**Background**

Packing lines for small, light goods need parts lifted off a moving belt, turned and set down in trays. Line builders want a complete station that stands over their conveyors: a four-axis delta picking robot, hung in its own free-standing frame. We expect to build 200 a year. It is a mid-priced machine, so cost counts, but not ahead of pace and uptime. Guards, control cabinet and gripper are supplied separately.

**Goals**

- Carry 3 kg, gripper included, over a working diameter of 1,100 mm. The tool's mounting face works there from 650 to 800 mm above the floor, and over the middle 600 mm down to 500 mm.
- Make 90 picks a minute with full load, each carried 300 mm sideways.
- Return to a taught point within ±0.5 mm.
- Keep the tool upright, and turn it at least half a turn either way with up to 16 Nm.
- Hold the arms up when power fails. With the drives off, one person must be able to free an arm.
- Catch an overrun at full speed without damage.

**Constraints**

- Floor area up to 1,600 × 1,600 mm, height up to 2,200 mm, mass up to 450 kg.
- Conveyors up to 1,000 mm wide pass straight through in either direction. The frame leaves them free from 400 to 1,100 mm above the floor.
- Tool interface to ISO 9409-1-31.5-4-M5.
- Motors for 230 V, 3.4 kW rated in all.
- Dry indoor halls, 5 to 35 °C, with carton dust; no washing down. Two-shift duty.

---

## What the rim of the working space asks

The far rim sets the lengths. I put the shoulder axes 1,650 mm up and 140 mm from the centre, and the platform's balls 57 mm from the tool axis and 20 mm above the tool's face. With the tool 550 mm away from an arm and 650 mm above the floor, that arm must span √(633² + 980²) = 1,167 mm.

A 400 mm arm with its balls 40 mm below its axis gives a crank of 402 mm. With 950 mm rods there is ample span. I take a slightly larger space than asked: full diameter from 625 to 825 mm, then a cone down to Ø600 at 445 mm. The arms then work from 26° above level to 71° below, inside limits of 40° and 73°. A level arm ends 550 mm from the centre, inside the frame.

For pace, a 300 mm move in 0.33 s peaks at 2π·0.3/0.33² = 17 m/s². About 5.5 kg moves: the load, the platform, and half the rods and shaft. That is 94 N sideways. In mid-space the rods stand 30° off upright, so the busiest pair carries 94/(1.5·sin 30°) + 21 = 146 N, or 58 Nm at 0.4 m.

## Choices that shape the robot

| Question | Taken | Weighed against it | Why it loses |
|---|---|---|---|
| Rod length | 950 mm | 750 mm | 402 + 750 = 1,152 mm, short of 1,167 |
| Turning the tool | Fixed motor, telescopic shaft | Motor on the platform | 2.2 kg of drive replaces about 0.6 kg of shaft, so 29% more mass moves, and cables flex |
| Rod joints | Open half cups held by springs | Closed rod ends | Rods lean asin(550/950) = 35°; common rod ends stop near 15° |
| Shaft tubes | Ground stainless | Aluminium | About a third of the stiffness at the same size |

## Shoulders

Each shoulder has a 1,000 W servo of 3.18 Nm, 9.5 Nm peak, on a 20:1 planetary gearbox. After losses that gives 60 Nm rated and 178 Nm peak at 900°/s. The 58 Nm above is a peak; its effective value over a sine move is about 41 Nm, which leaves room for the arm and rotor.

The gearbox's output flange carries the arm. Six M6 clamp the hub: 6 × 14.7 kN × 0.15 × 0.025 m = 330 Nm by friction, above the peak. The carbon tube, 58 × 54 mm, sees 178·(302/400) = 134 Nm at the end of the hub's neck, or 28 MPa.

Three brackets stand between a 25 mm base plate and a 16 mm lower plate. Each drive lies beside its arm, so the base becomes a pinwheel with a slot for each arm.

## Forearms that unclip

Each rod pair runs on Ø16 stainless balls in acetal half cups. Four springs hold a pair, two at each end. Stretched from 78 to 106 mm at 1.8 N/mm, each pulls 51 N. The cups run 2.5 mm past the ball's middle, so that the rod's force does not wedge them off. Unhooking the springs frees a rod without tools.

## A shaft that must nearly halve its length

The shaft spans 608 mm with the tool high in the middle and 1,033 mm at the foot of the cone. Its joints bend up to atan(550/608) = 42°. It has two halves, each with two tubes, and each half's guide block slides on the other's tubes.

With a half of length H, the shaft closes to H + 48 and opens to 2H − 48. H must therefore lie between 541 and 560 mm. I take 550, which gives 598 to 1,052 mm. The two joints are kept in phase, so the tool turns evenly.

The tool's 400 W servo has a 10:1 gearbox and a torque limit of 16 Nm. At full bend the shaft between the joints can see 16/cos 42° = 21.5 Nm.

## Hanging it in the frame

Four posts of 100 × 5 mm tube make a 1,400 mm square. The lower rails end 350 mm above the floor and the knee braces start at 1,280 mm, so conveyors pass on all four sides. Two cross beams and two ties hold a 15 mm bridge plate. Six M12 bolts clamp the robot under its three pads. These are faced and reamed after welding, because welding pulls the frame out of true.

## Pieces and how they are made at 200 a year

| Pieces | Material | Process | What it asks of the shape |
|---|---|---|---|
| Frame | S235 | Sawn tube and cut plate, welded, painted | Straight cuts and mitres |
| Base plate, lower plate, brackets, mounting flange | 6061-T6 | Milled | Plate shapes, relieved corners |
| Hubs, elbow heads, platform | 7075-T6 | Milled | Light, with deep threads |
| Rod sockets, yokes | 7075-T6 | Turned, then milled | Round bodies |
| Ball cups, spring bushes | Acetal | Turned | Simple rings |
| Ball studs; tool spindle | Stainless 420; 303 | Turned | |
| Arm and rod tubes | Carbon fibre | Bought, bonded | Jigs set the lengths |
| Lids, walls, bowls | ABS | Hot-bent and formed | Draft, lap strips at seams |
| Top cap | ABS | Injection moulded | Even wall, 1° draft |

Motors, gearboxes, crossed-roller bearings, needle cups, fans and receptacles are bought.

## Cables and heat

All motors stand still, so no cable flexes in work. Three receptacles on the mounting flange feed the drives. A small board in each lobe serves brake, release button, lamp and encoder battery. If a lobe sheds 150 W into 45 m³/h of air, the air warms by 150/(0.015 kg/s × 1,005) = 10 K. A fan sits under each lid and another under the top cap.

The release buttons need 24 V from the cabinet, and in a full power cut someone pinned by an arm would stay pinned. So a battery unit of 24 V and 3.4 Ah comes with the robot, to be fitted in the cabinet, where it backs up the buttons' supply. One released brake, the four fans and the three lamps draw 0.40 + 0.45 + 0.06 = 0.91 A. With half its capacity lost to age, the battery carries that for 1.7/0.91 = 1.9 h. The unit switches off after half an hour to spare the battery, and a button on its front starts it again.

## Building and servicing it

1. Weld the frame, machine its pads and paint it.
2. Build each drive with its arm at the bench, where the hub's screws can be reached.
3. Fit the drives between the plates, then tool drive, flange, stops and covers.
4. Hoist the robot onto its dowels from below and bolt it up.
5. Fit the shaft and platform, then rods and springs. Zero the axes with gauge pins.

Unscrewing the shaft's two heads parts its halves, so sleeves and buffers can be changed. Worn cups are pushed out through a window in each socket.

## Check against the brief

| Target | Verdict |
|---|---|
| Working space | Met: the arms use 26° up to 71° down of their 40° and 73°, the shaft 608 to 1,033 mm of its 598 to 1,052, and the rods lean 35° of 40° |
| 3 kg, 90 picks a minute | To be tested; the estimate covers mid-space and leaves out the lifts, so rim and lifts must be worked out first |
| ±0.5 mm | Likely missed at the rim: 3 arcmin of gear play is 0.35 mm at the elbow, but beside one arm the other two move the tool 1,340 mm sideways per radian, so ±1.5 arcmin gives ±0.58 mm. Gearboxes with less play are needed, then a test |
| Tool upright | To be tested; equal, parallel rods keep it level, but tilt under an off-centre load is not worked out |
| Tool turns, 16 Nm | Range met, turning is endless unless a hose runs to the gripper; torque to be tested, and the drive's limit raised by the shaft's friction |
| Tool interface | Met in size: Ø40 flange, four M5 on 31.5 mm, Ø20 recess, Ø5 pin hole; the standard's fits are still to be toleranced |
| Arms held | Met: the brakes hold 64 Nm against under 30 Nm of weight at the rim |
| Arm freed by hand | Met while the cabinet has power: the release button works with the drives off, and lifting takes under 30/0.4 = 75 N plus gear drag. A freed arm sinks, so it must be held first. A full power cut stays open until the battery unit is in the model; it is to feed the button for half an hour at each start, and for 1.9 h in all even at half its capacity |
| Overrun without damage | **Missed** |
| Floor area, height | Met: 1,400 × 1,400 × 1,910 mm |
| Mass | Met on an estimate of 385 kg; 18 m of main tube alone is 260 kg |
| Conveyor opening | Met: 1,200 mm wide, 350 to 1,280 mm up |
| 230 V, 3.4 kW | Met: 3 × 1,000 + 400 W |
| Heat, dust, two shifts | To be tested; the air slots have no filters, and wear is not worked out. Before release the slots need filters, cups and sleeves a worked-out life, and the motors a rating for 35 + 10 = 45 °C |
| Cost | Not costed |

The overrun is the weakest point. Bumpers are there to catch a bare arm, but their 11 kN at 83 mm is a blow of 910 Nm, and the rotor's share through the gearbox and the hub's 330 Nm joint must still be worked out. With the rods on, an arm that overruns alone brings a socket against the platform first. If all three arms overrun together, the shaft reaches its buffers before the arms reach theirs, and a full-speed runaway damages the shaft or pulls rods off. H cannot pass 560 mm, so a two-part shaft has almost no more stroke to give. The controller must keep the tool inside its space, also when jogging. Closer bumpers cannot guard the shaft: each arm must reach 71° on its own, and three arms that low together would draw the shaft out well past 1,052 mm. Before release a safety monitor separate from the controller must limit the arms' speed toward the edges of the space, and stop any overrun before the shaft reaches its buffers or a socket the platform. That stop is to be tested at full speed, also on the brakes alone, which have 64 Nm against the drives' 178, and may cost pace near the edges.

Two lesser compromises remain. The shaft winds up by an estimated 2° at 12 Nm. The tool spindle is solid, so a vacuum gripper needs its own hose outside the robot, with slack for half a turn either way; endless turning is then ruled out. That hose comes with the gripper, and its path clear of the rods is to be tried with it. The model still lacks the safety monitor, and the battery unit for the cabinet is not drawn in it.

design.py (build123d, millimetres) builds the pieces and their assembly, and ends with product, the parts list, where each made piece names the folder of its shop programs. Its other words: bodies: what moves as one, the first standing still; joins: how the copies of a body hold; joints: a tree, each at 0 in the pose drawn; stops: copies that meet at the end of a range; loops: pins that close a linkage; couples: gears, screws, belts and cables; springs: their two ends; cables: drawn only; order: each copy with the way it comes from, and how far; show: about six seconds of the product at work; yearly: how many are made in a year; spec: the ratings, loads, sizes and flows of such a product; drives: what moves each axis; tools: tool points with their payload; unit: two parts of one bought reducer or screw; tolerances: datums, sizes and fits that matter, by piece. Part 1 of 4:

FILE: design.py
"""Four-axis delta picker, 1100 mm working diameter, 3 kg, in its welded frame.

Each arm has a frame of its own: X runs outward from the robot's axis, Y along the shoulder axis.
The arm's drive and its covers (a lobe) lie toward -Y. The pieces of the base are drawn in that frame.
"""

import functools
import math
from bisect import bisect
from itertools import accumulate

from build123d import *


# ---------------------------------------------------------------- kinematics
ARM_AZIMUTHS = (-90, 30, 150)
SHOULDER_R, SHOULDER_Z = 140, 1650
ARM_LENGTH, BALL_DROP = 400, 40  # the elbow balls lie this far along and under the arm's axis
ROD_LENGTH, ROD_SPACING = 950, 108
PLATFORM_R = 57
PLATFORM_AT = (19, 84, 565)
ENVELOPE_D, ENVELOPE_TOP, ENVELOPE_DRUM, ENVELOPE_CONE, ENVELOPE_FOOT_D = 1100, 825, 200, 180, 600  # where the tool's face works: a drum over a cone
ARM_UP, ARM_DOWN = -40, 73  # the controller's limits, from level
STOP_UP, STOP_DOWN = -44, 80  # where the neck of an arm's hub meets its bumpers
LOWER_JOINT_RISE = 46  # the lower universal joint, over the balls
SHAFT_AZIMUTH = 72
SHOULDER_RATIO, TOOL_RATIO = 20, 10
PAYLOAD_KG = 3

# ---------------------------------------------------------------- threads: pitch, tap drill, clearance hole, counterbore
PITCH = {3: 0.5, 4: 0.7, 5: 0.8, 6: 1, 7: 0.75, 8: 1.25, 10: 1.5, 12: 1.75, 20: 1.5, 25: 1.5}
TAP_DRILL = {3: 2.5, 4: 3.3, 5: 4.2, 6: 5, 8: 6.8, 10: 8.5, 12: 10.2, 20: 18.5, 25: 23.5}
CLEAR = {3: 3.4, 4: 4.5, 5: 5.5, 6: 6.6, 8: 9, 10: 11, 12: 13.5}
CBORE = {4: 8, 6: 11, 8: 14, 10: 17}
CBORE_DEPTH = {4: 4.5, 8: 8.5, 10: 10.5}
COUNTERSINK = {6: 13.6}  # ISO 10642
DRILL_ANGLE = 140
LEAD_IN = 0.5
PIN_PRESS = 0.03  # seats of dowel pins and needle cups are reamed this much under size
DOWEL, DOWEL_LENGTH, DOWEL_PLAY, SLOT_PLAY, DOWEL_FLOAT = 6, 20, 0.02, 0.08, 3  # a dowel that must not fix a length stands in a slot, this much longer than wide
PIN_SWELL = 0.06  # grooved and coiled pins are sold oversize for a hole of their name

# ---------------------------------------------------------------- frame
FRAME_WIDTH, FRAME_HEIGHT = 1400, 1900
TUBE, TUBE_CORNER = 100, 8
TUBE_WALL = 5
POST_LENGTH, RAIL_LENGTH = FRAME_HEIGHT - TUBE, FRAME_WIDTH - 2 * TUBE
RAIL_Z = 300
POST_HOLE, POST_HOLE_PITCH = 8, 40
BRACE, BRACE_WALL, BRACE_CORNER, BRACE_ANGLE, BRACE_LONG_EDGE = 60, 4, 7, 30, 600
BRACE_LENGTH = BRACE_LONG_EDGE - BRACE / 2 * (math.tan(math.radians(BRACE_ANGLE)) + 1 / math.tan(math.radians(BRACE_ANGLE)))
WELL, CROSS_WIDTH = 260, 60  # the two cross beams leave finger room round the plugs, and pass inside the rising arms
TIE_Y = (-165, 245)
BRIDGE_THICK, BRIDGE_CLIP, BRIDGE_FILLET = 15, 10, 12  # a plate fills the well over the pads; its corners are clipped for the ties' welds
BRIDGE_HOLE_R, BRIDGE_WINDOW, BRIDGE_WINDOW_Y, BRIDGE_SLOT = 84, 230, (-85, 20), 76  # its opening passes the top cap, the lifting eyes and a hand on each plug
PAD_FROM, PAD_LENGTH, PAD_WIDTH, PAD_THICK = 86, 82, 60, 15
FRAME_BOLTS, FRAME_WASHER = [(100, -15), (100, 15)], 1
FRAME_DOWEL = (100, 0)  # three dowels in three radial slots put the robot back where it was

# ---------------------------------------------------------------- base
FLANGE_THICK, BASE_THICK, BRACKET_HEIGHT, LOWER_THICK = 20, 25, 186, 16
FLANGE_TOP = POST_LENGTH - PAD_THICK
BASE_TOP = FLANGE_TOP - FLANGE_THICK
BRACKET_TOP = BASE_TOP - BASE_THICK
BRACKET_FOOT = BRACKET_TOP - BRACKET_HEIGHT
LOWER_Z = BRACKET_FOOT - LOWER_THICK
SLOT_SIDE, SLOT_BACK, SLOT_FAR = -37, 73, 49  # the slot that an arm swings in
BRACKET_THICK, BRACKET_WIDTH = 20, 160
BRACKET_Y = SLOT_SIDE - BRACKET_THICK / 2
PLATE_R = SHOULDER_R + BRACKET_WIDTH / 2
PLATE_INNER, PLATE_SHOULDER, CORNER_RELIEF, PLATE_CORNER = 18, -108, 6, 8
BASE_TAIL = [(94, -187), (23, -187)]  # carries the lid and the board
LOWER_TAIL = [(44, -136), (44, PLATE_SHOULDER), (PLATE_INNER, PLATE_SHOULDER)]  # carries both legs of the cover
BRACKET_SCREWS, BRACKET_TAP = [(SHOULDER_R + x, BRACKET_Y) for x in (-65, -18, 65)], 20  # one way fits
# The base plate takes each bracket by a hole and a slot, and the lower plate takes all three by one slot each
HOLE_DOWEL, SLOT_DOWEL = ((SHOULDER_R + x, BRACKET_Y) for x in (-30, 30))
ZERO_MARK, ZERO_MARK_DEPTH = 3, 1
GAUGE_PIN, GAUGE_X = 6, 69  # a gauge pin through the bracket into the hub's neck holds the arm level to zero its encoder
LID_SCREWS = [(x, y) for x in (100, 180) for y in (-52, -95)]
FLAP_SCREWS, INNER_FLAP_SCREW = [(x, y) for x in (100, 208) for y in (-66, -124)], (39, 18)
LOBE_AZIMUTH = -60  # the middle of a lobe, from its arm
FLANGE_R, LUG_R, LUG_CORNER, EAR_R, TONGUE_R, FLANGE_FILLET = 92, 116, 8, 22, 24, 10
EAR_RELIEF = 3.5  # the lids pass under the flange's ears
FLANGE_SCREW_R, FLANGE_SCREW_SPREAD = 78, 16
SOCKET_R, REAR_SOCKET_R = 111, 143
LIFTING_EYES = [(-83, 0), (83, 0)]  # M8, between the pads: the sling passes up through the frame
CABLE_HOLE, REAR_CABLE_HOLE, TOOL_CABLE_R = 20, 24, 72
PANEL_THICK, PANEL_BEND, PANEL_WING, PANEL_TONGUE, PANEL_TONGUE_RISE = 2, 60, 28, 40, 3
PANEL_GROOVE = 2.5
STOP_SCREWS, STOP_SCREW_Z, STOP_SEAT = (-12, 30), LOWER_THICK / 2, 13
STOP_DEPTH, STOP_HEIGHT, STOP_LAND, STOP_BEVEL, STOP_STEP, STOP_ROUND, STOP_UNDER = 25, 43, 10, 6, 4, 14, 3
# A polyurethane block on a steel plate lies above and below each arm, and is squeezed against a seat: 11 kN and 9 mm at full speed and peak torque
BUMPER_LENGTH, BUMPER_WIDTH, BUMPER_THICK, BUMPER_PLATE, BUMPER_CORNER, BUMPER_WELL = 30, 64, 25, 3, 3, 10
BUMPER_X, BUMPER_Y, BUMPER_FACE, BUMPER_ROOM, BUMPER_TAP = 83, sum(STOP_SCREWS) / 2, 33.1, 1, 11  # along the arm, along the shoulder axis, off the arm's axis
FINGER_X, FINGER_END, FINGER_FILLET = (95, 169), BUMPER_Y + BUMPER_WIDTH / 2, 6  # the base plate reaches over the arm to carry the upper bumper
EARTH_AT, EARTH_TAP, LUG_THICK, LUG_LENGTH, LUG_BARREL, LOCK_WASHER = (145, -116), 14, 0.8, 18, 4.4, 0.6
EARTH_SEAT_D, EARTH_SEAT = 12, 0.2  # a spot face that is masked and stays bare; the toothed washer lies on it, under the lug
BOARD_SIZE, BOARD_THICK, BOARD_AT, BOARD_INSET, BOARD_CORNER, SPACER = (76, 48), 1.6, (62, -161), 4, 3, 8
HOLDER_X, HOLDER_PITCH = 15, 16.95  # the holes of a holder for cells of the CR123 size

# ---------------------------------------------------------------- covers
LOBE_FACE, LOBE_R, LOBE_END_Y, LOBE_SPLAY = 250, 113, -342, 3
LOBE_X = LOBE_FACE - LOBE_R
SKIN, LID_WALL, BOWL_WALL, SEAM = 3, 2.9, 2.7, 0.1  # lid and bowl thin as they are formed
LID_HEIGHT, LID_EDGE, LID_TRIM_Y, LID_GAP, LID_SEAM, ROUTER_R = 40, 4, -44, 1.5, 1, 5.5
LID_NOTCH_X, LID_NOTCH_Y = (42, 86), -138  # the lid slides off past the cables
LID_DRAFT, LID_FLARE, BOWL_DRAFT = 3, 0.5, 1.2
NOSE_SEAM, LID_STEP = 0.15, 0.5  # the seam of the cover's nose is filled with cement, and runs on up the lid's sides as a formed step
LID_TOP = BASE_TOP + LID_WALL
WALL_TOP = LID_TOP - LID_HEIGHT - LID_SEAM
LIP_X, LIP_BEND, INNER_END_Y, BOWL_Y, FLAP_R, FLAP_SEAM_X = 226, 6, -110, -143, 28, 62
BOX_DEPTH = SHOULDER_Z - LOWER_Z + SKIN
# Sections of the bowl: y, depth under the shoulder axis, width of the round corners, their height at the outer and at the inner face.
BOWL_ROWS = [(LOBE_END_Y, 200, LOBE_R, 200, 200), (-285, 203, 112, 184, 192), (-235, 199, 108, 146, 176), (-200, 184, 100, 104, 142),
             (-180, 163, 86, 76, 104), (-165, 134, 62, 50, 62), (-154, 115, 38, 33, 36), (BOWL_Y, BOX_DEPTH, FLAP_R, FLAP_R, FLAP_R)]
STRIP_THICK, STRIP_WIDTH, STRIP_END_Y = 2, 20, -150
BADGE_Y, BADGE_WIDTH, BADGE_HEIGHT, BADGE_POINT, BADGE_THICK, BADGE_SCREW, LAMP_Z, BUTTON_Z = -60, 26, 86, 23, 1, 31, 16, -6
BUTTON_HOLE, LAMP_HOLE = 7.2, 5.2
CAP_R, CAP_HEIGHT, CAP_EDGE, CAP_WALL, CAP_CORNER = 70, 125, 4, 2.5, 10
CAP_DRAFT = 1
CAP_BULGE = [(51, 46), (29, 89)]
CAP_SCREW_R, CAP_EAR, CAP_SEAT = 77, 12, 3
# A fan under each lid and one under the cap blow room air onto the motors; all slots lie in the top faces
LOBE_FAN, CAP_FAN = dict(at=(SHOULDER_R, -275), size=92, thick=25, pitch=82.5), dict(at=(0, 56), size=50, thick=10, pitch=40)
FAN_RIM, FAN_HOLE, FAN_SCREW, FAN_SCREW_LENGTH, FAN_SCREW_HEAD = 2, 4.3, 5, 10, 7.5
VENT, VENT_PITCH, VENT_SPINE = 5, 8, 6
LID_OUTLET, CAP_OUTLET = dict(at=(LOBE_X, -385), length=40, columns=3, rows=7), dict(at=(0, -30), length=34, columns=2, rows=5)

# ---------------------------------------------------------------- drives
GEAR_SQUARE, GEAR_PILOT, GEAR_PCD, GEAR_LENGTH, GEAR_FLANGE = 115, 110, 130, 140, 16  # frame size 115
OUTPUT_D, OUTPUT_PILOT, OUTPUT_TAP = 63, 4, 17  # the output flange: six M6 of class 12.9 at 15 N m hold 330 N m by friction
SHOULDER_MOTOR = dict(square=80, pilot=70, pcd=90, screw=6, flange=8, length=175, shaft=19, reach=35)
TOOL_MOTOR = dict(square=60, pilot=50, pcd=70, screw=5, flange=8, length=105, shaft=14, reach=30)
CLAMP_WALL, CLAMP_FROM, CLAMP_WIDTH, CLAMP_SLIT, CLAMP_OFFSET, CLAMP_SEAT, CLAMP_ACCESS = 13, 4, 13, 1.5, 5.5, 3, 9.5  # the gearboxes' input hubs
TOOL_GEAR_D, TOOL_GEAR_PILOT, TOOL_GEAR_PCD, TOOL_GEAR_LENGTH, TOOL_SHAFT, TOOL_SHAFT_LENGTH = 60, 40, 52, 80, 14, 35
ADAPTER_FLANGE, ADAPTER_RIM, ADAPTER_D, ADAPTER_BORE, ADAPTER_DEPTH, ADAPTER_FLOOR, ADAPTER_PCD = 110, 8, 80, 66, 60, 10, 95
TOOL_GEAR_Z = BASE_TOP - ADAPTER_DEPTH + ADAPTER_FLOOR
COUPLING_D, COUPLING_LENGTH, COUPLING_HUB, COUPLING_GRIP = 40, 66, 25, 22  # size 19
COUPLING_Z = TOOL_GEAR_Z - TOOL_SHAFT_LENGTH + COUPLING_GRIP - COUPLING_LENGTH
BEARING_BORE, BEARING_D, BEARING_WIDTH, ABUTMENT, BEARING_LIP, LIP_BORE = 25, 41, 8, 29, 2, 36  # crossed rollers, 60 N m of static moment
BEARING_PRESS = 0.01  # on the spindles
BEARING_SEAT = BEARING_WIDTH - 0.2  # the ring stands proud, so that the retainer clamps it
RETAINER_D, RETAINER_THICK, RETAINER_PCD, RETAINER_RECESS, RETAINER_TAP = 58, 3, 50, 59, 6

# ---------------------------------------------------------------- upper arm
HUB_D, HUB_WIDTH, NECK_FROM, NECK_COLLAR, NECK_TO, NECK_D, NECK_STEP, NECK_TIP = 90, 70, 46, 58, 98, 69, 67, 64
SIDE_SPOT, SIDE_SPOT_X, PIN_SPOT = 20, 69, 16  # spot faces on the neck, level with its tip
HUB_PCD, HUB_SCREW_LENGTH, HUB_CAP_THICK = 50, 80, 6
HUB_CAP_PILOT, HUB_CAP_SPIGOT, HUB_TAP, HUB_HOLE, HUB_HOLE_R, HUB_HOLE_DEPTH = 32, 10, 16, 14, 35, 55
HUB_HOLE_ANGLES = (60, 120, 180, 240, 300)
ARM_TUBE, ARM_TUBE_BORE, ARM_TUBE_FROM, GLUE_GAP = 58, 54, 56, 0.1
ARM_PIN, ARM_PIN_LENGTH, HUB_PIN_X, ELBOW_PIN_X, GLUE_PORT = 6, 65, 78, 380, 6
TUBE_PIN_HOLE, TUBE_END_GAP = 7, 0.5  # jigs set the lengths of arms and rods, and epoxy fills this room round the pins and at each tube's ends
ELBOW_WIDTH, ELBOW_FROM, ELBOW_TO, ELBOW_COLLAR, ELBOW_FOOT, ELBOW_FLOOR, ELBOW_BEVEL, ELBOW_NOSE = 64, 370, 410, 15, 50, 6, 12, 5

# ---------------------------------------------------------------- forearms and platform
BALL, STUD_NECK, STUD_ROOT, STUD_COLLAR, STUD_FLATS, STUD_COLLAR_HEIGHT, STUD_FILLET = 16, 7, 9, 13, 11, 5, 2
STUD_THREAD, STUD_LENGTH, STUD_RELIEF, STUD_RELIEF_D, STUD_TAP = 8, 12, 2.5, 6.2, 15
STUD_REACH = (ROD_SPACING - ELBOW_WIDTH) / 2
SOCKET_BALL, SOCKET_NECK, SOCKET_SHANK, SOCKET_NECK_Z, SOCKET_SHANK_Z, SOCKET_END, SOCKET_BACK = 27, 14, 20, 16, 25, 55, 9
SOCKET_FILLET, SOCKET_WINDOW, POLE_FLAT = 2.5, 12, 4  # a worn cup is pushed out through the window
SOCKET_SPIGOT, SOCKET_HOLLOW, SOCKET_HOLLOW_DEPTH = 24, 9, 30
CUP_D, CUP_DEPTH, CUP_HOLE, CUP_PLAY, CUP_PRESS = 20, 7, 9, 0.16, 0.1  # pressing takes up 0.1 of the play, and the ball keeps the cup in
CUP_SKIRT = 2.5  # cup and socket run on straight past the ball's middle, so that the rod's force can't wedge them off
ROD_TUBE, ROD_BORE = 16, 13
SPRING_PIN, SPRING_PIN_LENGTH, SPRING_PIN_Z = 4, 40, 42
SPRING_PIN_X = -4  # toward the mouth, so that the springs turn the two rods of a pair to face each other
BUSH_D, BUSH_LENGTH, BUSH_GROOVE, BUSH_GROOVE_D, BUSH_FROM = 9, 8, 2, 6, 11
BUSH_LIP = 7.5  # the outer flange passes through the spring's hook
SPRING_D, SPRING_WIRE, SPRING_COILS, SPRING_FREE = 11, 1.6, 38, 78  # a half cup needs its springs, 51 N each
SPRING_LENGTH = ROD_SPACING + 2 * SPRING_PIN_X + BUSH_GROOVE_D  # inside the hooks, as the free length is
PLATFORM_UNDER, PLATFORM_OVER, PLATFORM_REACH, PLATFORM_FILLET, PLATFORM_EDGE, PLATFORM_BEVEL = 12, 10, 67, 6, 2, 5
WINDOW_X, WINDOW_LENGTH, WINDOW_WIDTH = 39.5, 46, 14
TOOL_DROP = 20
TOOL_FLANGE_THICK, TOOL_FLANGE_GAP, TOOL_TAP, TOOL_PIN_DEPTH = 14, 1, 10, 8  # the flange is let into the platform, and its holes are blind
TOOL_GAUGE_AT, TOOL_GAUGE_DEPTH = (0, 28), 6  # a two-pin gauge between this hole and the flange's pin hole zeroes the tool axis
LIP_Z = TOOL_FLANGE_THICK + TOOL_FLANGE_GAP - TOOL_DROP
BEARING_TOP, RECESS_Z = LIP_Z + BEARING_LIP + BEARING_WIDTH, LIP_Z + BEARING_LIP + BEARING_SEAT
TOOL_FLANGE, TOOL_PCD, TOOL_RECESS, TOOL_RECESS_DEPTH, TOOL_PIN = 40, 31.5, 20, 4, 5  # ISO 9409-1-31.5-4-M5

# ---------------------------------------------------------------- central shaft; yokes and halves are measured from the middle of their joint
YOKE_D, YOKE_BASE_D, EAR_WIDTH, FORK_GAP, YOKE_THROAT, YOKE_TAPER, YOKE_LENGTH = 44, 38, 18, 24.4, 24, (21, 27), 37
SHAFT_YOKE_LENGTH = 30
YOKE_NOSE = LOWER_JOINT_RISE - BEARING_TOP
UPPER_JOINT_Z = LOWER_Z + BEARING_LIP - YOKE_NOSE
YOKE_PIN, YOKE_PIN_LENGTH, YOKE_PIN_Z, YOKE_BORE, SHAFT_END_Z = 5, 35, 31, 15, 24.5
YOKE_PILOT, YOKE_PILOT_LENGTH, HEAD_PCD, HEAD_DOWEL, HEAD_DOWEL_LENGTH = 10, 3, 20, 4, 10
HEAD_TURNS = (0, 90)  # where the dowel stands in the upper and in the lower shaft yoke: it keeps the two joints in phase
BLOCK, BLOCK_THICK, BLOCK_CORNER = 23, 16, 3.5
JOURNAL, JOURNAL_LENGTH, JOURNAL_FLOOR, JOURNAL_VENT = 6, 16, 3.8, 3
NEEDLE_D, NEEDLE_LENGTH, NEEDLE_END = 10, 9, 1  # BK0609, closed at its outer end
THRUST_D, THRUST_BORE, THRUST_THICK, THRUST_PLAY, THRUST_RECESS = 12, 6.1, 1.5, 0.1, 12.2  # the washers centre the cross and close the cups' mouths
JOURNAL_SEAT, NEEDLE_SEAT = JOURNAL - PIN_PRESS, NEEDLE_D - PIN_PRESS
NEEDLE_FROM = FORK_GAP / 2 + 0.2  # the washer bears on the ear, and the cup takes no thrust
EAR_LAND, THRUST_FROM = NEEDLE_FROM + NEEDLE_LENGTH, FORK_GAP / 2 - THRUST_PLAY - THRUST_THICK  # a cup is pressed flush with its ear's land
SHAFT_TUBE, SHAFT_TUBE_WALL, SHAFT_GROUND, SHAFT_SPACING = 16, 1, 15.95, 40
HEAD_LENGTH, HEAD_WIDTH, HEAD_THICK, HEAD_SCREW_SUNK = 64, 24, 10, 4
HEAD_FACE = SHAFT_YOKE_LENGTH + HEAD_THICK
TUBE_END_D, TUBE_END_COLLAR, TUBE_END_SPIGOT, TUBE_END_PLAY = 15.8, 3, 35, 0.2  # bonded into a tube, and slim enough for the sleeves to pass
TUBE_END_HOLLOW, TUBE_END_HOLLOW_DEPTH, TUBE_END_LEAD = 10, 27, 1
TENON, TENON_CORNER, TENON_DEPTH, TENON_PLAY, TENON_GAP = 11, 2.5, 3.5, 0.12, 0.3  # the clamped collar takes the tube's torque into the head, and its square backs it up
TUBE_SCREW_CBORE, TUBE_SCREW_SUNK = 10, 3
HALF_LENGTH = 550
GUIDE_D, GUIDE_THICK, GUIDE_BOSS, GUIDE_BOSS_HEIGHT, GUIDE_FLOOR = 65, 15, 24, 10, 3
GUIDE_PIN, GUIDE_PIN_LENGTH, GUIDE_PIN_Z = 5, 60, 9.5  # one cross pin backs up the bond of both tubes
SLEEVE_D, SLEEVE_BORE, SLEEVE_LENGTH, SLEEVE_PRESS, SLEEVE_STEP = 18, 16.05, 25, 0.06, 17  # the bore is that of the sleeve once pressed in
SLEEVE_FROM = 1.5  # pressed down to its step, a sleeve stands this far out of the boss and centres the boss's buffer
BUFFER_LENGTH, BUFFER_GRIP = 8, 0.5  # a ring on each boss and one on each tube at its head: four take the blow at either end of the stroke
SHAFT_TUBE_FROM = HEAD_FACE + TUBE_END_COLLAR
SHAFT_TUBE_LENGTH = HALF_LENGTH - GUIDE_FLOOR - SHAFT_TUBE_FROM
SHAFT_SHORTEST, SHAFT_LONGEST = HALF_LENGTH + HEAD_FACE + BUFFER_LENGTH, 2 * (HALF_LENGTH - GUIDE_THICK) - GUIDE_BOSS_HEIGHT - BUFFER_LENGTH

UP = (Align.CENTER, Align.CENTER, Align.MIN)
DOWN = (Align.CENTER, Align.CENTER, Align.MAX)


# ================================================================ features that many pieces share
def sin(a):
    return math.sin(math.radians(a))


def cos(a):
    return math.cos(math.radians(a))


def tan(a):
    return math.tan(math.radians(a))


def polar(r, a):
    return (r * cos(a), r * sin(a))


def ring(d, count, start=0):
    """Points on a pitch circle."""
    return [polar(d / 2, start + 360 * k / count) for k in range(count)]


def turn(point, a):
    return (point[0] * cos(a) - point[1] * sin(a), point[0] * sin(a) + point[1] * cos(a))


def thrice(points):
    """Points of one arm's frame, for all three arms."""
    return [turn(p, a) for a in ARM_AZIMUTHS for p in points]


def half_section(points):
    """A closed outline of (radius, z) points, to be revolved about Z."""
    return Face(Wire.make_polygon([(r, 0, z) for r, z in points]))


def revolved(points):
    return Solid.revolve(half_section(points), 360, Axis.Z)


def point_length(d):
    return d / 2 / tan(DRILL_ANGLE / 2)


def drilled(d, depth):
    """A blind hole down from z = 0, with the drill's point."""
    return revolved([(0, 0), (d / 2, 0), (d / 2, -depth), (0, -depth - point_length(d))])


def tap_drill_depth(m, depth):
    return depth + math.ceil(3 * PITCH[m])


def tap_drill_short(m, depth):
    """The least that a bottoming tap needs."""
    return depth + 2 * PITCH[m]


def tapped(m, depth, drill_depth=tap_drill_depth):
    """A blind tapped hole down from z = 0."""
    core, floor = TAP_DRILL[m] / 2, drill_depth(m, depth)
    return revolved([(0, 0), (m / 2, 0), (m / 2, -depth), (core, -depth), (core, -floor), (0, -floor - point_length(2 * core))])


def through(d, depth):
    return revolved([(0, 0), (d / 2, 0), (d / 2, -depth), (0, -depth)])


def seat(d, depth):
    """A flat-bottomed bore down from z = 0, with its lead-in."""
    return revolved([(0, 0), (d / 2 + LEAD_IN, 0), (d / 2, -LEAD_IN), (d / 2, -depth), (0, -depth)])


def slot_outline(dowel, wider=0):
    with BuildSketch() as outline:
        SlotOverall(dowel + SLOT_PLAY + DOWEL_FLOAT + wider, dowel + SLOT_PLAY + wider)
    return outline.sketch


def dowel_slot(dowel=DOWEL, length=DOWEL_LENGTH):
    """A slot along X for the free half of a dowel, down from z = 0, with its lead-in."""
    with BuildPart() as slot:
        extrude(Rot(180, 0, 0) * slot_outline(dowel), amount=length / 2 + LEAD_IN)
        extrude(Rot(180, 0, 0) * slot_outline(dowel, 2 * LEAD_IN), amount=LEAD_IN, taper=45)
    return slot.part


def dowel_seat(dowel=DOWEL, length=DOWEL_LENGTH):
    """The dowel is pressed down to its floor."""
    return seat(dowel - PIN_PRESS, length / 2)


def counterbored(m, depth, floor=None):
    floor = floor or CBORE_DEPTH[m]
    return revolved([(0, 0), (CBORE[m] / 2, 0), (CBORE[m] / 2, -floor), (CLEAR[m] / 2, -floor), (CLEAR[m] / 2, -depth), (0, -depth)])


def countersunk(m, depth):
    r, rim = CLEAR[m] / 2, COUNTERSINK[m] / 2
    return revolved([(0, 0), (rim, 0), (r, r - rim), (r, -depth), (0, -depth)])


def holes(tool, points, z=0, plane=Plane.XY):
    """Cuts the tool from the part being built, at each point of the plane."""
    add([plane.location * Pos(x, y, z) * tool for x, y in points], mode=Mode.SUBTRACT)


def from_below(points):
    """The same points for Plane.YX, whose holes go upward."""
    return [(y, x) for x, y in points]


def corners_at(sketch, points):
    return [sketch.vertices().sort_by_distance((*p, 0))[0] for p in points]


CENTRE = [(0, 0)]
UNDERSIDE = Plane((0, 0, 0), x_dir=(1, 0, 0), z_dir=(0, 0, -1))


# ================================================================ frame
def box_section(width, height, wall, corner):
    with BuildSketch() as section:
        RectangleRounded(width, height, corner)
        RectangleRounded(width - 2 * wall, height - 2 * wall, corner - wall, mode=Mode.SUBTRACT)
    return section.sketch


def tube_length(length, size=TUBE, wall=TUBE_WALL, corner=TUBE_CORNER, mitres=(0, 0), width=None):
    """Box tube along Z from 0, square unless it has a width along X; a mitre makes the +X side longer."""
    with BuildPart() as tube:
        extrude(Pos(0, 0, -size) * box_section(width or size, size, wall, corner), amount=length + 2 * size)
        split(bisect_by=Plane((0, 0, 0), z_dir=(sin(mitres[0]), 0, cos(mitres[0]))))
        split(bisect_by=Plane((0, 0, length), z_dir=(sin(mitres[1]), 0, -cos(mitres[1]))))
    return tube.part


def make_post():
    return tube_length(POST_LENGTH)


POST_HOLES = [(-POST_HOLE_PITCH / 2, RAIL_Z), (POST_HOLE_PITCH / 2, RAIL_Z)]


def make_drilled_post():
    with BuildPart() as post:
        add(make_post())
        holes(through(POST_HOLE, 2 * TUBE_WALL), POST_HOLES, TUBE / 2, Plane.YZ)
    return post.part


def make_top_beam():
    return tube_length(FRAME_WIDTH - TUBE, mitres=(45, 45))


def make_rail():
    return tube_length(RAIL_LENGTH)


def make_cross_beam():
    return tube_length(RAIL_LENGTH, width=CROSS_WIDTH)


def make_tie():
    return tube_length(WELL)


def make_brace():
    return tube_length(BRACE_LENGTH, BRACE, BRACE_WALL, BRACE_CORNER, (90 - BRACE_ANGLE, BRACE_ANGLE))


PAD_HOLES, PAD_DOWEL = ([(x - PAD_FROM, y) for x, y in points] for points in (FRAME_BOLTS, [FRAME_DOWEL]))


def make_pad():
    """The three pads are faced level, drilled and reamed in one set-up after welding."""
    with BuildPart() as pad:
        Box(PAD_LENGTH, PAD_WIDTH, PAD_THICK, align=(Align.MIN, Align.CENTER, Align.MAX))
        holes(through(CLEAR[12], PAD_THICK), PAD_HOLES)
        holes(dowel_seat(), from_below(PAD_DOWEL), PAD_THICK, Plane.YX)
    return pad.part


# ================================================================ base
REAR = ARM_AZIMUTHS[2] + LOBE_AZIMUTH
SOCKETS = thrice([polar(SOCKET_R, LOBE_AZIMUTH)])[:2]
REAR_SOCKET, TOOL_CABLE = polar(REAR_SOCKET_R, REAR), polar(TOOL_CABLE_R, REAR)
FLANGE_SCREWS = thrice([polar(FLANGE_SCREW_R, LOBE_AZIMUTH + s * FLANGE_SCREW_SPREAD) for s in (-1, 1)])
CAP_SCREWS = thrice([(CAP_SCREW_R, 0)])
ADAPTER_SCREWS, TOOL_GEAR_SCREWS, RETAINER_SCREWS = ring(ADAPTER_PCD, 4, 45), ring(TOOL_GEAR_PCD, 4, 45), ring(RETAINER_PCD, 6)
BOARD_HOLES = [(i * (BOARD_SIZE[0] / 2 - BOARD_INSET), j * (BOARD_SIZE[1] / 2 - BOARD_INSET)) for i in (-1, 1) for j in (-1, 1)]
BOARD_SCREWS = [(BOARD_AT[0] + x, BOARD_AT[1] + y) for x, y in BOARD_HOLES]
GROOVE_X, GROOVE_LENGTH = SLOT_BACK + PANEL_GROOVE / 2, PANEL_TONGUE + 2 * PANEL_GROOVE
GROOVE_DEPTH = PANEL_TONGUE_RISE + 0.5


BRIDGE_Y = (TIE_Y[0] + TUBE / 2, TIE_Y[1] - TUBE / 2)


def bridge_outline():
    with BuildSketch() as opening:
        Circle(BRIDGE_HOLE_R)
        with Locations((0, sum(BRIDGE_WINDOW_Y) / 2)):
            Rectangle(BRIDGE_WINDOW, BRIDGE_WINDOW_Y[1] - BRIDGE_WINDOW_Y[0])
        Rectangle(BRIDGE_SLOT, REAR_SOCKET_R, align=(Align.CENTER, Align.MIN))
        fillet([v for v in opening.vertices() if v.Y < BRIDGE_HOLE_R], BRIDGE_FILLET)
        with Locations(REAR_SOCKET):
            Circle(BRIDGE_SLOT / 2)
    with BuildSketch() as outline:
        with Locations((0, sum(BRIDGE_Y) / 2)):
            Rectangle(WELL, BRIDGE_Y[1] - BRIDGE_Y[0])
        chamfer(outline.vertices(), BRIDGE_CLIP)
        add(opening.sketch, mode=Mode.SUBTRACT)
    return outline.sketch


def make_bridge_plate():
    """Welded above and below to both cross beams and both ties. The robot's bolts pass through it, and clamp the pads under it."""
    with BuildPart() as plate:
        extrude(bridge_outline(), amount=BRIDGE_THICK)
        holes(through(CLEAR[12], BRIDGE_THICK), thrice(FRAME_BOLTS), BRIDGE_THICK)
    return plate.part


def pinwheel(shoulder, tail):
    """Outline of the base plate and the lower plate: three wings, and between them the arms' slots."""
    root = (PLATE_INNER, -(SLOT_BACK + PLATE_INNER * sin(30)) / cos(30))
    tips = [(PLATE_R, SLOT_SIDE), (PLATE_R, shoulder), *tail]
    wing = [(SLOT_BACK, SLOT_SIDE), *tips, root]
    with BuildSketch() as outline:
        Polygon(*[turn(p, a) for a in ARM_AZIMUTHS for p in wing[::-1]], align=None)
        fillet(corners_at(outline, thrice([*tips, root])), PLATE_CORNER)
        with Locations(*thrice([(SLOT_BACK + CORNER_RELIEF * 0.65, SLOT_SIDE + CORNER_RELIEF * 0.65)])):
            Circle(CORNER_RELIEF, mode=Mode.SUBTRACT)
    return outline.sketch


def base_outline():
    with BuildSketch() as outline:
        add(pinwheel(PLATE_SHOULDER, BASE_TAIL))
        with PolarLocations(0, 3, ARM_AZIMUTHS[0]), Locations((FINGER_X[0], SLOT_SIDE)):
            Rectangle(FINGER_X[1] - FINGER_X[0], FINGER_END - SLOT_SIDE, align=Align.MIN)
        fillet(corners_at(outline, thrice([(x, SLOT_SIDE) for x in FINGER_X] + [(FINGER_X[0], FINGER_END)])), FINGER_FILLET)
    return outline.sketch


# The seats of the upper and the lower bumper in an arm's frame: Z points at the hub's neck.
BUMPER_SEATS = [Pos(SHOULDER_R, BUMPER_Y, SHOULDER_Z) * Rot(0, angle, 0) * Pos(BUMPER_X, 0, side * (BUMPER_FACE + BUMPER_THICK + BUMPER_PLATE)) * Rot(0, 90 + 90 * side, 0)
                for side, angle in ((1, STOP_UP), (-1, STOP_DOWN))]
FINGER_SEATS = [Rot(0, 0, a) * Pos(0, 0, -BASE_TOP) * BUMPER_SEATS[0] for a in ARM_AZIMUTHS]
STOP_BUMPER_SEAT = Pos(-SLOT_BACK - PANEL_THICK, 0, -LOWER_Z) * BUMPER_SEATS[1]
BUMPER_SCREWS = [(0, y - BUMPER_Y) for y in STOP_SCREWS]


def bumper_seat(place):
    """Cuts a bumper's flat seat and its two threads."""
    with Locations(place):
        Box(2 * BUMPER_LENGTH, BUMPER_WIDTH + 2 * BUMPER_ROOM, BUMPER_THICK, align=UP, mode=Mode.SUBTRACT)
    holes(tapped(5, BUMPER_TAP), BUMPER_SCREWS, 0, Plane(place))


def lower_outline():
    return pinwheel(LOWER_TAIL[0][1], LOWER_TAIL)


def make_base_plate():
    """z = 0 is its top."""
    with BuildPart() as plate:
        extrude(base_outline(), amount=BASE_THICK, dir=(0, 0, -1))
        holes(seat(ADAPTER_D, BASE_THICK), CENTRE)
        holes(through(CABLE_HOLE, BASE_THICK), [*SOCKETS, TOOL_CABLE])
        holes(through(REAR_CABLE_HOLE, BASE_THICK), [REAR_SOCKET])
        holes(counterbored(8, BASE_THICK), thrice(BRACKET_SCREWS))
        holes(through(8, BASE_THICK), FLANGE_SCREWS)
        holes(tapped(5, 14), thrice(LID_SCREWS) + ADAPTER_SCREWS)
        holes(tapped(3, 8), from_below(thrice(BOARD_SCREWS)), BASE_THICK, Plane.YX)
        holes(tapped(5, EARTH_TAP), from_below(thrice([EARTH_AT])), BASE_THICK, Plane.YX)
        holes(through(EARTH_SEAT_D, EARTH_SEAT), from_below(thrice([EARTH_AT])), BASE_THICK, Plane.YX)
        holes(seat(DOWEL + DOWEL_PLAY, DOWEL_LENGTH / 2 + 1), from_below(thrice([HOLE_DOWEL])), BASE_THICK, Plane.YX)
        for a in ARM_AZIMUTHS:
            holes(dowel_slot(), [(SLOT_DOWEL[0], -SLOT_DOWEL[1])], BASE_THICK, UNDERSIDE.rotated((0, 0, a)))
        for place in FINGER_SEATS:
            bumper_seat(place)
    return plate.part


STOP_HOLES = [(y, STOP_SCREW_Z) for y in STOP_SCREWS]
STOP_TAP = 17
LOWER_RECESS_Z = BEARING_LIP + BEARING_SEAT


def bearing_housing(top, floor):
    """Cuts the recess of a retainer, its threads, and under it the bearing's seat and lip."""
    holes(through(RETAINER_RECESS, top - floor), CENTRE, top)
    holes(seat(BEARING_D, BEARING_SEAT), CENTRE, floor)
    holes(through(LIP_BORE, BEARING_SEAT + BEARING_LIP), CENTRE, floor)
    holes(tapped(3, RETAINER_TAP, tap_drill_short), RETAINER_SCREWS, floor)


def make_lower_plate():
    """z = 0 is its underside."""
    with BuildPart() as plate:
        extrude(lower_outline(), amount=LOWER_THICK, dir=(0, 0, 1))
        bearing_housing(LOWER_THICK, LOWER_RECESS_Z)
        holes(counterbored(8, LOWER_THICK), from_below(thrice(BRACKET_SCREWS)), 0, Plane.YX)
        holes(through(5, LOWER_THICK), thrice(WALL_SCREWS), LOWER_THICK)
        for a in ARM_AZIMUTHS:
            holes(tapped(6, STOP_TAP), STOP_HOLES, SLOT_BACK, Plane.YZ.rotated((0, 0, a)))
            holes(dowel_slot(), [SLOT_DOWEL], LOWER_THICK, Plane.XY.rotated((0, 0, a)))
    return plate.part


def flange_outline():
    with BuildSketch() as outline:
        Circle(FLANGE_R)
        with PolarLocations(LUG_R / 2, 3, ARM_AZIMUTHS[0]):
            RectangleRounded(LUG_R, PAD_WIDTH, LUG_CORNER)
        for end, r in ((SOCKETS[0], EAR_R), (SOCKETS[1], EAR_R), (REAR_SOCKET, TONGUE_R)):
            SlotCenterPoint((end[0] / 2, end[1] / 2), end, 2 * r)
        fillet([v for v in outline.vertices() if abs(math.hypot(v.X, v.Y) - FLANGE_R) < 0.01], FLANGE_FILLET)
    return outline.sketch


def ear_relief():
    """Where the flange's underside is cut back: outside its hub, between the lugs."""
    with BuildSketch() as relief:
        with PolarLocations(0, 3, ARM_AZIMUTHS[0] + LOBE_AZIMUTH):
            Polygon((0, 0), polar(2 * REAR_SOCKET_R, -30), polar(2 * REAR_SOCKET_R, 30), align=None)
        Circle(FLANGE_R, mode=Mode.SUBTRACT)
    return relief.sketch


def make_mounting_flange():
    """z = 0 is its underside."""
    with BuildPart() as flange:
        extrude(flange_outline(), amount=FLANGE_THICK)
        extrude(ear_relief(), amount=EAR_RELIEF, mode=Mode.SUBTRACT)
        with BuildSketch():
            with PolarLocations(GROOVE_X, 3, ARM_AZIMUTHS[0]):
                SlotOverall(GROOVE_LENGTH, PANEL_GROOVE, rotation=90)
        extrude(amount=GROOVE_DEPTH, mode=Mode.SUBTRACT)
        holes(seat(ADAPTER_FLANGE + 0.2, FLANGE_THICK), CENTRE, 0, Plane.YX)
        holes(through(CABLE_HOLE, FLANGE_THICK), [TOOL_CABLE], FLANGE_THICK)
        holes(through(12, FLANGE_THICK), thrice(FRAME_BOLTS), FLANGE_THICK)
        holes(through(20, FLANGE_THICK), SOCKETS, FLANGE_THICK)  # M20 x 1.5
        holes(through(25, FLANGE_THICK), [REAR_SOCKET], FLANGE_THICK)  # M25 x 1.5
        holes(counterbored(8, FLANGE_THICK), FLANGE_SCREWS, FLANGE_THICK)
        holes(tapped(4, 12), CAP_SCREWS, FLANGE_THICK)
        holes(through(8, FLANGE_THICK), LIFTING_EYES, FLANGE_THICK)
        for a in ARM_AZIMUTHS:
            holes(dowel_slot(), [FRAME_DOWEL], FLANGE_THICK, Plane.XY.rotated((0, 0, a)))
    return flange.part


GEAR_SCREWS = ring(GEAR_PCD, 4, 45)
BRACKET_EDGES, BRACKET_DOWELS = (BRACKET_TOP - SHOULDER_Z, BRACKET_FOOT - SHOULDER_Z), ([HOLE_DOWEL, SLOT_DOWEL], [SLOT_DOWEL])


def bracket_outline():
    with BuildSketch() as outline:
        with Locations((0, sum(BRACKET_EDGES) / 2)):
            Rectangle(BRACKET_WIDTH, BRACKET_HEIGHT)
    return outline.sketch


def make_drive_bracket():
    """The shoulder axis is Z, the face toward the arm is z = 0, +Y is up, and the level arm points along -X."""
    with BuildPart() as bracket:
        extrude(bracket_outline(), amount=-BRACKET_THICK)
        holes(seat(GEAR_PILOT, BRACKET_THICK), CENTRE, BRACKET_THICK, Plane.YX)
        holes(counterbored(8, BRACKET_THICK), GEAR_SCREWS)
        with Locations((0, BRACKET_EDGES[1] / 2, 0)):  # the hub's notch stands over this mark when the arm is level
            Box(ZERO_MARK, -BRACKET_EDGES[1], ZERO_MARK_DEPTH, align=DOWN, mode=Mode.SUBTRACT)
        holes(seat(GAUGE_PIN, BRACKET_THICK), from_below([(-GAUGE_X, 0)]), BRACKET_THICK, Plane.YX)
        for y, dowels in zip(BRACKET_EDGES, BRACKET_DOWELS):
            edge = Plane((0, y, -BRACKET_THICK / 2), x_dir=(1, 0, 0), z_dir=(0, y, 0))
            holes(tapped(8, BRACKET_TAP), [(SHOULDER_R - x, 0) for x, _ in BRACKET_SCREWS], 0, edge)
            holes(dowel_seat(), [(SHOULDER_R - x, 0) for x, _ in dowels], 0, edge)
    return bracket.part


PANEL_FROM, PANEL_HEIGHT = SLOT_SIDE + 1, BASE_TOP - LOWER_Z - 0.5


def make_slot_panel():
    """x = 0 is its back, z = 0 its lower edge."""
    centre = Vector(2 * PANEL_THICK, SLOT_FAR - 2)
    way, out = Vector(sin(PANEL_BEND), cos(PANEL_BEND)), lambda a: Vector(-cos(a), sin(a))
    with BuildPart() as panel:
        with BuildSketch():
            with BuildLine():
                for r in (PANEL_THICK, 2 * PANEL_THICK):
                    Line((centre.X - r, PANEL_FROM), centre + out(0) * r)
                    ThreePointArc(*(centre + out(PANEL_BEND * k / 2) * r for k in range(3)))
                    Line(centre + out(PANEL_BEND) * r, centre + out(PANEL_BEND) * r + way * PANEL_WING)
                Line((0, PANEL_FROM), (PANEL_THICK, PANEL_FROM))
                Line(*(centre + out(PANEL_BEND) * r + way * PANEL_WING for r in (PANEL_THICK, 2 * PANEL_THICK)))
            make_face()
        extrude(amount=PANEL_HEIGHT, dir=(0, 0, 1))
        with Locations((0, 0, PANEL_HEIGHT)):  # the tongue stands in a groove of the flange
            Box(PANEL_THICK, PANEL_TONGUE, PANEL_TONGUE_RISE, align=(Align.MIN, Align.CENTER, Align.MIN))
        holes(through(CLEAR[6], PANEL_THICK), STOP_HOLES, PANEL_THICK, Plane.YZ)
    return panel.part


def stop_section():
    """Outward and up, from the panel's face and the lower plate's underside."""
    top = STOP_HEIGHT - STOP_UNDER
    ledge = top - STOP_BEVEL - STOP_STEP
    with BuildSketch() as section:
        Polygon((0, -STOP_UNDER), (STOP_DEPTH, -STOP_UNDER), (STOP_DEPTH, ledge - STOP_BEVEL), (STOP_DEPTH - STOP_BEVEL, ledge), (STOP_LAND + STOP_BEVEL, ledge),
                (STOP_LAND + STOP_BEVEL, top - STOP_BEVEL), (STOP_LAND, top), (0, top), align=None)
        fillet(corners_at(section, [(STOP_DEPTH, -STOP_UNDER)]), STOP_ROUND)
    return section.sketch


STOP_END = SLOT_FAR - 2


def make_arm_stop():
    """Carries the lower bumper, and passes its blow straight into the edge of the lower plate."""
    with BuildPart() as stop:
        extrude(Plane.XZ.offset(-PANEL_FROM) * stop_section(), amount=2 * STOP_END - PANEL_FROM, dir=(0, 1, 0))
        split(bisect_by=Plane((0, STOP_END, 0), z_dir=(cos(PANEL_BEND), -sin(PANEL_BEND), 0)))
        holes(counterbored(6, STOP_DEPTH, STOP_DEPTH - STOP_SEAT), STOP_HOLES, STOP_DEPTH, Plane.YZ)
        bumper_seat(STOP_BUMPER_SEAT)
    return stop.part


def make_brake_board():
    with BuildPart() as board:
        with BuildSketch():
            RectangleRounded(*BOARD_SIZE, BOARD_CORNER)
        extrude(amount=BOARD_THICK)
        holes(through(3.2, BOARD_THICK), BOARD_HOLES + [(HOLDER_X + side * HOLDER_PITCH / 2, 0) for side in (-1, 1)], BOARD_THICK)
    return board.part


# ================================================================ covers
def inner_face(y, inset=0):
    """X of a lobe's inner face, which opens toward the robot's middle."""
    return LOBE_X - (LOBE_R - inset) / cos(LOBE_SPLAY) - (y - LOBE_END_Y) * tan(LOBE_SPLAY)


def lobe_plan(inset=0):
    r, end, bend = LOBE_R - inset, SLOT_SIDE - inset, LIP_BEND - inset
    touch = (LOBE_X - r * cos(LOBE_SPLAY), LOBE_END_Y - r * sin(LOBE_SPLAY))
    with BuildSketch() as plan:
        with BuildLine():
            ThreePointArc(touch, (LOBE_X, LOBE_END_Y - r), (LOBE_X + r, LOBE_END_Y))
            Polyline((LOBE_X + r, LOBE_END_Y), (LOBE_X + r, end), (inner_face(end, inset), end), touch)
        make_face()
        fillet(corners_at(plan, [(LOBE_X + r, end), (inner_face(end, inset), end)]), bend)
    return plan.sketch


def lobe_band(inset, thick, inner_end):
    """The plan of a sheet wrapped round the lobe; its inner leg is cut square at inner_end."""
    with BuildSketch() as band:
        add(lobe_plan(inset))
        add(lobe_plan(inset + thick), mode=Mode.SUBTRACT)
        with Locations(Location((inner_face(inner_end, inset), inner_end), LOBE_SPLAY)):
            Rectangle(LOBE_R, LOBE_FACE, align=(Align.CENTER, Align.MIN), mode=Mode.SUBTRACT)
        with Locations((LIP_X, SLOT_SIDE)):
            Rectangle(LOBE_FACE, 2 * LIP_BEND, align=(Align.MAX, Align.CENTER), mode=Mode.SUBTRACT)
    return band.sketch


def lid_tray(inset, height, step=0):
    with BuildPart() as tray:
        extrude(Pos(0, step, -height) * lobe_plan(inset - step - LID_FLARE - (height - LID_HEIGHT) * tan(LID_DRAFT)), amount=height - inset, dir=(0, 0, 1), taper=LID_DRAFT)
        fillet(tray.edges().group_by(Axis.Z)[-1], LID_EDGE - inset)
    return tray.part


def lid_body(inset=0, height=LID_HEIGHT):
    seam = Plane.XZ.offset(-LOBE_END_Y)
    with BuildPart() as body:
        add(lid_tray(inset, height).split(seam, Keep.BOTTOM))
        add(lid_tray(inset, height, LID_STEP).split(seam, Keep.TOP))
    return body.part


def lid_trim():
    """What is routed off the formed tray: room for the base plate, the flange's hub and the cables."""
    with BuildSketch() as trim:
        Circle(FLANGE_R + LID_GAP)
        with Locations((LID_NOTCH_X[0], LID_NOTCH_Y)):
            RectangleRounded(LID_NOTCH_X[1] - LID_NOTCH_X[0], -LID_NOTCH_Y, 2 * ROUTER_R, align=Align.MIN)
        with Locations((LIP_X, LID_TRIM_Y)):
            RectangleRounded(LOBE_FACE, LID_HEIGHT, ROUTER_R, align=(Align.MAX, Align.MIN))
        with Locations((LID_NOTCH_X[1] - ROUTER_R, INNER_END_Y + 6)):
            RectangleRounded(LOBE_R, LOBE_R, ROUTER_R, align=(Align.MAX, Align.MIN))
    return trim.sketch

def fan_slots(fan):
    """The grille over a fan, as (x, y, length) of each slot: two in a row, with a spine between them."""
    (x, y), r = fan["at"], fan["size"] / 2 - FAN_RIM
    rows = int((2 * r - VENT) / VENT_PITCH)
    offsets = [(k - (rows - 1) / 2) * VENT_PITCH for k in range(rows)]
    lengths = [int(math.sqrt((r - VENT / 2) ** 2 - dy * dy) + (VENT - VENT_SPINE) / 2) for dy in offsets]
    return [(x + side * (VENT_SPINE + length) / 2, y + dy, length) for dy, length in zip(offsets, lengths) for side in (-1, 1)]


def outlet_slots(at, length, columns, rows):
    return [(at[0] + p.position.X, at[1] + p.position.Y, length) for p in GridLocations(length + VENT_SPINE, VENT_PITCH, columns, rows).local_locations]


def fan_screws(fan):
    return [(fan["at"][0] + i * fan["pitch"] / 2, fan["at"][1] + j * fan["pitch"] / 2) for i in (-1, 1) for j in (-1, 1)]


LID_VENTS, CAP_VENTS = fan_slots(LOBE_FAN) + outlet_slots(**LID_OUTLET), fan_slots(CAP_FAN) + outlet_slots(**CAP_OUTLET)


def vented(slots, fan, top, wall):
    """Cuts a cover's slots, and the countersunk holes of its fan."""
    with BuildSketch(Plane.XY.offset(top)) as grille:
        for x, y, length in slots:
            with Locations((x, y)):
                SlotOverall(length, VENT)
    extrude(grille.sketch, amount=-wall, mode=Mode.SUBTRACT)
    r, rim = CLEAR[FAN_SCREW] / 2, FAN_SCREW_HEAD / 2
    holes(revolved([(0, 0), (rim, 0), (r, r - rim), (r, -wall), (0, -wall)]), fan_screws(fan), top)


def make_lobe_lid():
    """z = 0 is its top."""
    with BuildPart() as lid:
        add(lid_body())
        add(lid_body(LID_WALL, LID_HEIGHT + 1), mode=Mode.SUBTRACT)
        extrude(lid_trim(), amount=LID_HEIGHT, both=True, mode=Mode.SUBTRACT)
        holes(through(CLEAR[6], LID_EDGE), LID_SCREWS)
        vented(LID_VENTS, LOBE_FAN, 0, LID_WALL)
    return lid.part


def flap_section(length):
    """A wall's foot: it turns inward (+X) under the lower plate. y = 0 is the shoulder axis."""
    with BuildSketch() as flap:
        with Locations((FLAP_R, FLAP_R - BOX_DEPTH)):
            Circle(FLAP_R)
            Circle(FLAP_R - SKIN, mode=Mode.SUBTRACT)
            Rectangle(FLAP_R, FLAP_R, align=Align.MAX, mode=Mode.INTERSECT)
        with Locations((FLAP_R, -BOX_DEPTH)):
            Rectangle(length - FLAP_R, SKIN, align=Align.MIN)
    return flap.sketch


WALL_RISE, FLAP_Z = WALL_TOP - SHOULDER_Z, FLAP_R - BOX_DEPTH
OUTER_FLAP, INNER_FLAP = LOBE_FACE - FLAP_SEAM_X, 47
LEG_Y = BOWL_Y + SEAM
INNER_LEG, INNER_TAIL = (INNER_END_Y - LEG_Y) / cos(LOBE_SPLAY), (LEG_Y - LOBE_END_Y) / cos(LOBE_SPLAY)
WALL_SCREWS = [*FLAP_SCREWS, tuple(a + b for a, b in zip((inner_face(LEG_Y), LEG_Y), turn(INNER_FLAP_SCREW, LOBE_SPLAY)))]
LIP_RELIEF = 3
BADGE_SCREWS = [(0, -BADGE_SCREW), (0, BADGE_SCREW)]
BADGE_HOLES = [(CLEAR[3], BADGE_SCREWS), (BUTTON_HOLE, [(0, BUTTON_Z)]), (LAMP_HOLE, [(0, LAMP_Z)])]


def make_cover_wall():
    """The lobe's outer face, with a lip at the arm's slot and a leg that turns under the lower plate. z = 0 is the shoulder axis."""
    outer = Plane((LOBE_FACE, LEG_Y, 0), x_dir=(-1, 0, 0), z_dir=(0, 1, 0))
    with BuildPart() as wall:
        extrude(Pos(0, 0, FLAP_Z) * lobe_band(0, SKIN, INNER_END_Y), amount=WALL_RISE - FLAP_Z, dir=(0, 0, 1))
        with Locations((LOBE_X, LOBE_END_Y, 0)):
            Box(LOBE_FACE, -LOBE_END_Y, 2 * BOX_DEPTH, align=(Align.MIN, Align.MIN, Align.CENTER), mode=Mode.INTERSECT)
        with Locations((LOBE_X, LEG_Y, SEAM)):  # the bowl's opening
            Box(LOBE_FACE, LOBE_FACE, BOX_DEPTH, align=(Align.MIN, Align.MAX, Align.MAX), mode=Mode.SUBTRACT)
        with Locations((LOBE_FACE, SLOT_SIDE - LIP_BEND, FLAP_Z)):  # bend relief under the lip
            Box(LOBE_R, 2 * LIP_BEND, LIP_RELIEF, align=(Align.CENTER, Align.MIN, Align.MIN), mode=Mode.SUBTRACT)
        extrude(outer * flap_section(OUTER_FLAP), amount=SLOT_SIDE - LIP_BEND - LEG_Y, dir=outer.z_dir)
        holes(through(CLEAR[6], SKIN), FLAP_SCREWS, SKIN - BOX_DEPTH)
        for d, points in BADGE_HOLES:
            holes(through(d, SKIN), [(BADGE_Y + y, z) for y, z in points], LOBE_FACE, Plane.YZ)
    return wall.part


def make_inner_wall():
    """The lobe's inner face. x = 0 is its outside, y = 0 the edge of its leg, and z = 0 the shoulder axis."""
    with BuildPart() as wall:
        with BuildSketch(Plane.YZ):
            Polygon((-INNER_TAIL, SEAM), (0, SEAM), (0, FLAP_Z), (INNER_LEG, FLAP_Z), (INNER_LEG, WALL_RISE), (-INNER_TAIL, WALL_RISE), align=None)
        extrude(amount=SKIN)
        extrude(Plane.XZ * flap_section(INNER_FLAP), amount=INNER_LEG, dir=(0, 1, 0))
        holes(through(CLEAR[6], SKIN), [INNER_FLAP_SCREW], SKIN - BOX_DEPTH)
    return wall.part


def make_end_wall():
    """Wrapped round the lobe's end, over the nose. z = 0 is the shoulder axis."""
    with BuildPart() as wall:
        extrude(Pos(0, 0, SEAM) * lobe_band(0, SKIN, LOBE_END_Y - SEAM), amount=WALL_RISE - SEAM, dir=(0, 0, 1))
        split(bisect_by=Plane.XZ.offset(-LOBE_END_Y))
    return wall.part


def make_lap_strip():
    with BuildPart() as strip:
        extrude(lobe_band(SKIN, STRIP_THICK, STRIP_END_Y), amount=STRIP_WIDTH / 2, both=True)
        with Locations((LOBE_FACE, STRIP_END_Y, 0)):
            Box(LOBE_R, LOBE_FACE, LOBE_R, align=(Align.CENTER, Align.MIN, Align.CENTER), mode=Mode.SUBTRACT)
    return strip.part


def bowl_row(y):
    """The bowl's sizes at y, on curves through the rows that never overshoot them and start and end level."""
    rates = [[(v - u) / (b[0] - a[0]) for u, v in zip(a, b)] for a, b in zip(BOWL_ROWS, BOWL_ROWS[1:])]
    level = [1, 0, 0, 0, 0]
    slopes = [level, *([2 * p * q / (p + q) if p * q > 0 else 0 for p, q in zip(a, b)] for a, b in zip(rates, rates[1:])), level]
    k = min(max(bisect([r[0] for r in BOWL_ROWS], y) - 1, 0), len(rates) - 1)
    h = BOWL_ROWS[k + 1][0] - BOWL_ROWS[k][0]
    t = (y - BOWL_ROWS[k][0]) / h
    return [(1 + 2 * t) * (1 - t) ** 2 * a + t * (1 - t) ** 2 * h * p + t * t * (3 - 2 * t) * b + t * t * (t - 1) * h * q
            for a, b, p, q in zip(BOWL_ROWS[k], BOWL_ROWS[k + 1], slopes[k], slopes[k + 1])]


def spaced(points, count):
    """Points at even steps along a polyline."""
    run = [0, *accumulate(math.dist(a, b) for a, b in zip(points, points[1:]))]
    spots = [(bisect(run, s := run[-1] * k / count) - 1, s) for k in range(1, count)]
    return [points[0], *(tuple(u + (v - u) * (s - run[i]) / (run[i + 1] - run[i]) for u, v in zip(points[i], points[i + 1])) for i, s in spots), points[-1]]


def bowl_side(y, side):
    """Half a section of the bowl's outside, from the rim to the keel: side 1 is the outer face, -1 the inner."""
    _, depth, wide, *highs = bowl_row(y)
    high, half = highs[side < 0], LOBE_R + (y - LOBE_END_Y) * tan(LOBE_SPLAY) / 2
    corner = [(half - wide + wide * cos(a / 2), high - depth - high * sin(a / 2)) for a in range(1, 180)]
    return [Vector(LOBE_FACE - half + side * x * (1 + z / half * tan(BOWL_DRAFT)), y, z) for x, z in spaced([(half, 0), *corner, (0, -depth)], 18)]


@functools.cache
def bowl_curves(wall=0):
    """For each section, its two splines from rim to keel; with wall, those of the inside."""
    fine = [LOBE_END_Y + k for k in range(BOWL_Y - LOBE_END_Y + 1)]
    stations = [round(p[0]) for p in spaced([tuple(bowl_row(y)[:2]) for y in fine[:-13]], 20)] + fine[-10::3]

    def skin(side):
        grid = [bowl_side(y, side) for y in fine]
        out = []
        for i, row in enumerate(grid):
            along = [b - a for a, b in zip(grid[i - 1], grid[i + 1])] if 0 < i < len(grid) - 1 else [Vector(0, 1, 0)] * len(row)
            across = [Vector(0, 0, -1), *(b - a for a, b in zip(row, row[2:])), Vector(-side, 0, 0)]
            out.append([p + v.cross(u).normalized() * (-side * wall) for p, u, v in zip(row, along, across)])
        lines = []
        for line in zip(*out):
            spots = [min(max(bisect([p.Y for p in line], y) - 1, 0), len(line) - 2) for y in stations]
            lines.append([line[i] + (line[i + 1] - line[i]) * ((y - line[i].Y) / (line[i + 1].Y - line[i].Y)) for i, y in zip(spots, stations)])
        return [list(row) for row in zip(*lines)]

    sections = []
    for outer, inner in zip(skin(1), skin(-1)):
        outer[-1] = inner[-1] = (outer[-1] + inner[-1]) / 2
        sections.append([Edge.make_spline(row, [Vector(-side * sin(BOWL_DRAFT), 0, -cos(BOWL_DRAFT)) * (step := (row[1] - row[0]).length), Vector(-side, 0, 0) * step], parameters=list(range(len(row))), scale=False)
                         for row, side in ((outer, 1), (inner, -1))])
    return sections


def make_cover_bowl():
    """The lobe's belly: a loft from the box section of the walls to half an ellipse. z = 0 is its rim."""
    rim = lambda a, b: Edge.make_line(a @ 0, b @ 0)
    with BuildPart() as bowl:
        add(Solid.make_loft([Wire([a, b, rim(b, d), d, c, rim(c, a)]) for (a, b), (c, d) in zip(bowl_curves(), bowl_curves(BOWL_WALL))]))
    return bowl.part


NOSE_AXIS = Axis((LOBE_X, LOBE_END_Y, 0), (0, 0, -1))
